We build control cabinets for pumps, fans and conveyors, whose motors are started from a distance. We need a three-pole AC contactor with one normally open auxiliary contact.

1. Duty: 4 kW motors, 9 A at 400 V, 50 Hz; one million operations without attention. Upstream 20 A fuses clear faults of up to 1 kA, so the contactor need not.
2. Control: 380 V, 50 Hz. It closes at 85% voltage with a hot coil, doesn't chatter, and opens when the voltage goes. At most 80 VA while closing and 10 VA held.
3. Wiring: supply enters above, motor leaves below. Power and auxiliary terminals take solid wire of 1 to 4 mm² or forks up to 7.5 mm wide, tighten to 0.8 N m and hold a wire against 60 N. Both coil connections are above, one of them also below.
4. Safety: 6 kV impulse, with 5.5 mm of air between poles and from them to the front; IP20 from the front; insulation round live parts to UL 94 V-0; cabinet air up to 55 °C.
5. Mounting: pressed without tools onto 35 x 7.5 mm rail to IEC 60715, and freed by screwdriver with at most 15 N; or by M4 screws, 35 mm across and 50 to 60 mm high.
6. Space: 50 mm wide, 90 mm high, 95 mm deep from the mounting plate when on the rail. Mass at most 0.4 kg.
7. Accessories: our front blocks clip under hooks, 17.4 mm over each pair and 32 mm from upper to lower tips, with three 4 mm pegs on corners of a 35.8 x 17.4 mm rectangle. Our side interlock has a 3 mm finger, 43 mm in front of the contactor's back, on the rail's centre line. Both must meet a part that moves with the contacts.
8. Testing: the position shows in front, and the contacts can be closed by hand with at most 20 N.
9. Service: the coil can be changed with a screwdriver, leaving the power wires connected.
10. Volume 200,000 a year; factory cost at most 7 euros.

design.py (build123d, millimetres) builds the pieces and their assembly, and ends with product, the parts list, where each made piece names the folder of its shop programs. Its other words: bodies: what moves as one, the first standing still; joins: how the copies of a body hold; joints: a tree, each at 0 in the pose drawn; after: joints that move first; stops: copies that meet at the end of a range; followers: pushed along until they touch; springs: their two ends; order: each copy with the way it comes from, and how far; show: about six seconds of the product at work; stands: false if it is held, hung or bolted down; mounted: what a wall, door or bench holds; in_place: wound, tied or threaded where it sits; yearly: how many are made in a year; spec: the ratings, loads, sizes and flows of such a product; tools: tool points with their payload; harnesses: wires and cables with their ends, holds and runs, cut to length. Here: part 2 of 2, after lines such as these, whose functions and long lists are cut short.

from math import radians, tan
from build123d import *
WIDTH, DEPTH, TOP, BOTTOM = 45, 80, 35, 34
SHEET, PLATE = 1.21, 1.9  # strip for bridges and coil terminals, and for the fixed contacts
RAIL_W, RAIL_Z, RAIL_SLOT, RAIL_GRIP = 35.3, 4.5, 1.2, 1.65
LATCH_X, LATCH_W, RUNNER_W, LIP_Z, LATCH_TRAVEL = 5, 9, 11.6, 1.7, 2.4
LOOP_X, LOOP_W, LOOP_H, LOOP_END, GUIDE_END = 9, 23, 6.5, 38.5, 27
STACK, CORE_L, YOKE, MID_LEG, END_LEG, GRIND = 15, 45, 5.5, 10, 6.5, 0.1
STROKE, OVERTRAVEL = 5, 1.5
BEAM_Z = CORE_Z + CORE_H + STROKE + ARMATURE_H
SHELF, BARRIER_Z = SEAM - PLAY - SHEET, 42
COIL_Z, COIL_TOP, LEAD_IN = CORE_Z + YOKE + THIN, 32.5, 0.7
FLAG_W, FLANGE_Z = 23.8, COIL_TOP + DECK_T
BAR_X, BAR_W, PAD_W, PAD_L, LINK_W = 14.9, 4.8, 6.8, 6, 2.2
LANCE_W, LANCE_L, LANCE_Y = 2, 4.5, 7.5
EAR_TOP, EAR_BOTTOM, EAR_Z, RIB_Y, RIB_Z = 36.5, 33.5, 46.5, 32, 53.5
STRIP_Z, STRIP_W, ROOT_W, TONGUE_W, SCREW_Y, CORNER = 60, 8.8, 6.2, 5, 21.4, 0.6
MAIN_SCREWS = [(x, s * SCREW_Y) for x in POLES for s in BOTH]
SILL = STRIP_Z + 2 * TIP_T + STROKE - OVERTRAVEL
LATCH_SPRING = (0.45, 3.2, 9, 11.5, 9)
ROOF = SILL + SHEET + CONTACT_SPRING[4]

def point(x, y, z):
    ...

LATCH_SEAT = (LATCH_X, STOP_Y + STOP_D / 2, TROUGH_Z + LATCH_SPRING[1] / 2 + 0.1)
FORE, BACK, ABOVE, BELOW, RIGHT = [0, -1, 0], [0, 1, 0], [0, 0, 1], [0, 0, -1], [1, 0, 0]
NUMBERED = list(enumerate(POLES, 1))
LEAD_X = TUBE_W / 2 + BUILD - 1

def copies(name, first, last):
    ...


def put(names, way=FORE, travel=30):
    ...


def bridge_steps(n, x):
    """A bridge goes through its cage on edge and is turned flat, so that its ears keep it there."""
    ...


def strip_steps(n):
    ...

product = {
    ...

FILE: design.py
    "joins": [["Latch pin-1", "Base-1", "press"], ["Armature pin-1", "Armature-1", "press"], ["Marker tag-1", "Contact housing-1", "snap"],
              *[[name, "Contact housing-1", "press"] for name in copies("Contact strip", 1, 8)], ["Coil tape-1", "Winding-1", "glue"],
              ["Winding-1", "Bobbin-1", "linked"], ["Bobbin-1", "Coil terminal A1-1", "stake"], ["Bobbin-1", "Coil terminal A2-1", "stake"],
              *[[name, "Fixed core-1", "stake"] for name in copies("Shading ring", 1, 2)],
              *[[f"Fixed tip-{n}", f"Contact strip-{n}", "weld"] for n in range(1, 9)],
              *[[f"Moving tip-{n}", f"Contact bridge-{(n + 1) // 2}", "weld"] for n in range(1, 9)],
              *[[name, "Contact housing-1", "snap"] for name in ("Terminal guard-1", "Terminal guard-2", "Upper coil guard-1", "Lower coil guard-1")],
              ["Rating label-1", "Contact housing-1", "glue"], ["Side label-1", "Contact housing-1", "glue"], ["Side label-1", "Base-1", "glue"]],
    # The magnet drives the stroke: hot and at 85 % of its voltage it pulls 3.7 N against 2.7 when open, and 16 N against 10 as the tips land
    "joints": [{"name": "stroke", "type": "slide", "on": "frame", "moves": "carrier", "at": point(0, 0, SILL), "axis": BACK, "range": [0, STROKE]},
               {"name": "latch", "type": "slide", "on": "frame", "moves": "latch", "at": point(*LATCH_SEAT), "axis": BELOW, "range": [0, LATCH_TRAVEL]},
               *[{"name": f"overtravel {n}", "type": "slide", "on": "carrier", "moves": f"bridge {n}", "at": point(x, 0, SILL), "axis": FORE, "range": [0, OVERTRAVEL]} for n, x in NUMBERED]],
    "stops": [{"joint": "stroke", "at": 0, "between": ["Contact carrier-1", "Contact housing-1"]},
              {"joint": "stroke", "at": STROKE, "between": ["Armature-1", "Fixed core-1"]},
              *[{"joint": "latch", "at": end, "between": ["Rail latch-1", "Latch pin-1"]} for end in (0, LATCH_TRAVEL)],
              *[{"joint": f"overtravel {n}", "at": 0, "between": [f"Contact bridge-{n}", "Contact carrier-1"]} for n, x in NUMBERED]],
    "followers": [{"joint": f"overtravel {n}", "between": [f"Moving tip-{2 * n}", f"Fixed tip-{2 * n}"], "toward": -1} for n, x in NUMBERED],
    "springs": [{"copy": "Return spring-1", "from": ["frame", point(0, 0, FLANGE_Z)], "to": ["carrier", point(0, 0, BEAM_Z - YOKE)]},
                {"copy": "Latch spring-1", "from": ["frame", point(*LATCH_SEAT)], "to": ["latch", point(LATCH_X, LATCH_SEAT[1] + LATCH_SPRING[4], LATCH_SEAT[2])]},
                *[{"copy": f"Contact spring-{n}", "from": [f"bridge {n}", point(x, 0, SILL + SHEET)], "to": ["carrier", point(x, 0, ROOF)]} for n, x in NUMBERED]],
    "harnesses": [{"name": f"Coil lead {net}", "after": "Winding-1",
                   "ends": {"coil": {"on": "Winding-1", "by": "lead", "at": point(s * LEAD_X, 0, COIL_TOP), "out": FORE},
                            "tag": {"on": f"Coil terminal {net}-1", "by": "solder", "at": point(s * BAR_X, LANCE_Y - SHEET / 2, SHELF + LANCE_L), "out": BELOW}},
                   "runs": [["coil", 13, "tag"]], "wires": [[net, "coil.1", "tag.1", "AWG30 PTFE 600 V red", 0.022]]} for net, s in (("A1", -1), ("A2", 1))],
    "order": [
        {"put": ["Base-1"]},
        {"group": "latch", "steps": [{"put": ["Rail latch-1"]}, put("Latch spring-1")]},
        put("@latch", BELOW), put("Latch pin-1", BACK), put(copies("Core cushion", 1, 2), FORE, 40),
        {"group": "core", "steps": [{"put": ["Fixed core-1"]}, put(copies("Core rivet", 1, 5), RIGHT), put(copies("Shading ring", 1, 2))]},
        put("@core", FORE, 40),
        {"group": "coil", "steps": [{"put": ["Bobbin-1"]}, put(["Coil terminal A1-1", "Coil terminal A2-1"]), {"put": ["Winding-1"], "in_place": "wound"},
                                    {"put": ["Coil tape-1"], "in_place": "wound"}, *[put([f"Coil screw-{n}", f"Coil clamp washer-{n}"]) for n in range(1, 4)]]},
        put("@coil", FORE, 40), put("Return spring-1"),
        {"group": "head", "steps": [
            {"put": ["Contact carrier-1"]}, *[step for n, x in NUMBERED for step in bridge_steps(n, x)],
            {"group": "armature", "steps": [{"put": ["Armature-1"]}, put(copies("Armature rivet", 1, 4), RIGHT)]},
            put("@armature", BACK), put("Armature pin-1", RIGHT, 35), put("Contact housing-1", FORE, 55),
            *[step for n in range(1, 9) for step in strip_steps(n)], *[put([f"Terminal screw-{n}", f"Clamp washer-{n}"]) for n in range(1, 9)]]},
        put("@head"), put(copies("Housing screw", 1, 2), FORE, 50),
        put("Upper coil guard-1", ABOVE), put("Lower coil guard-1", BELOW), put(copies("Terminal guard", 1, 2)),
        put("Marker tag-1"), put(["Rating label-1", "Side label-1"], RIGHT)],
    "show": [{"move": {"stroke": STROKE}, "seconds": 1}, {"move": {"stroke": 0}, "seconds": 1}] * 2 + [{"move": {"latch": LATCH_TRAVEL}, "seconds": 1}, {"move": {"latch": 0}, "seconds": 1}],
    "stands": False,
    "mounted": ["Base-1"],
    # With the latch drawn, it swings off the rail about its upper hook
    "spec": {"mates": [["Base-1", "DIN foot", point(LATCH_X, 0, RAIL_Z), FORE]], "swap": {"pull": FORE, "grip": "Contact housing-1", "release": "latch", "live": False, "tools": True},
             # The pull of IEC 60947-1 on a conductor of 4 mm2
             "loads": [{"on": "Contact strip-1", "newtons": 60, "way": ABOVE, "at": point(*MAIN_SCREWS[0], STRIP_Z)}],
             # 1 kA holds behind a 20 A fuse in the supply
             "volts": 400, "amps": 9, "hz": 50, "ka": 1, "bil_kv": 6, "watts_lost": 3.3, "cooling": "AN", "ip": 20, "grams": 335,
             "size": [WIDTH, DEPTH, EAR_TOP + LOOP_END]},
}
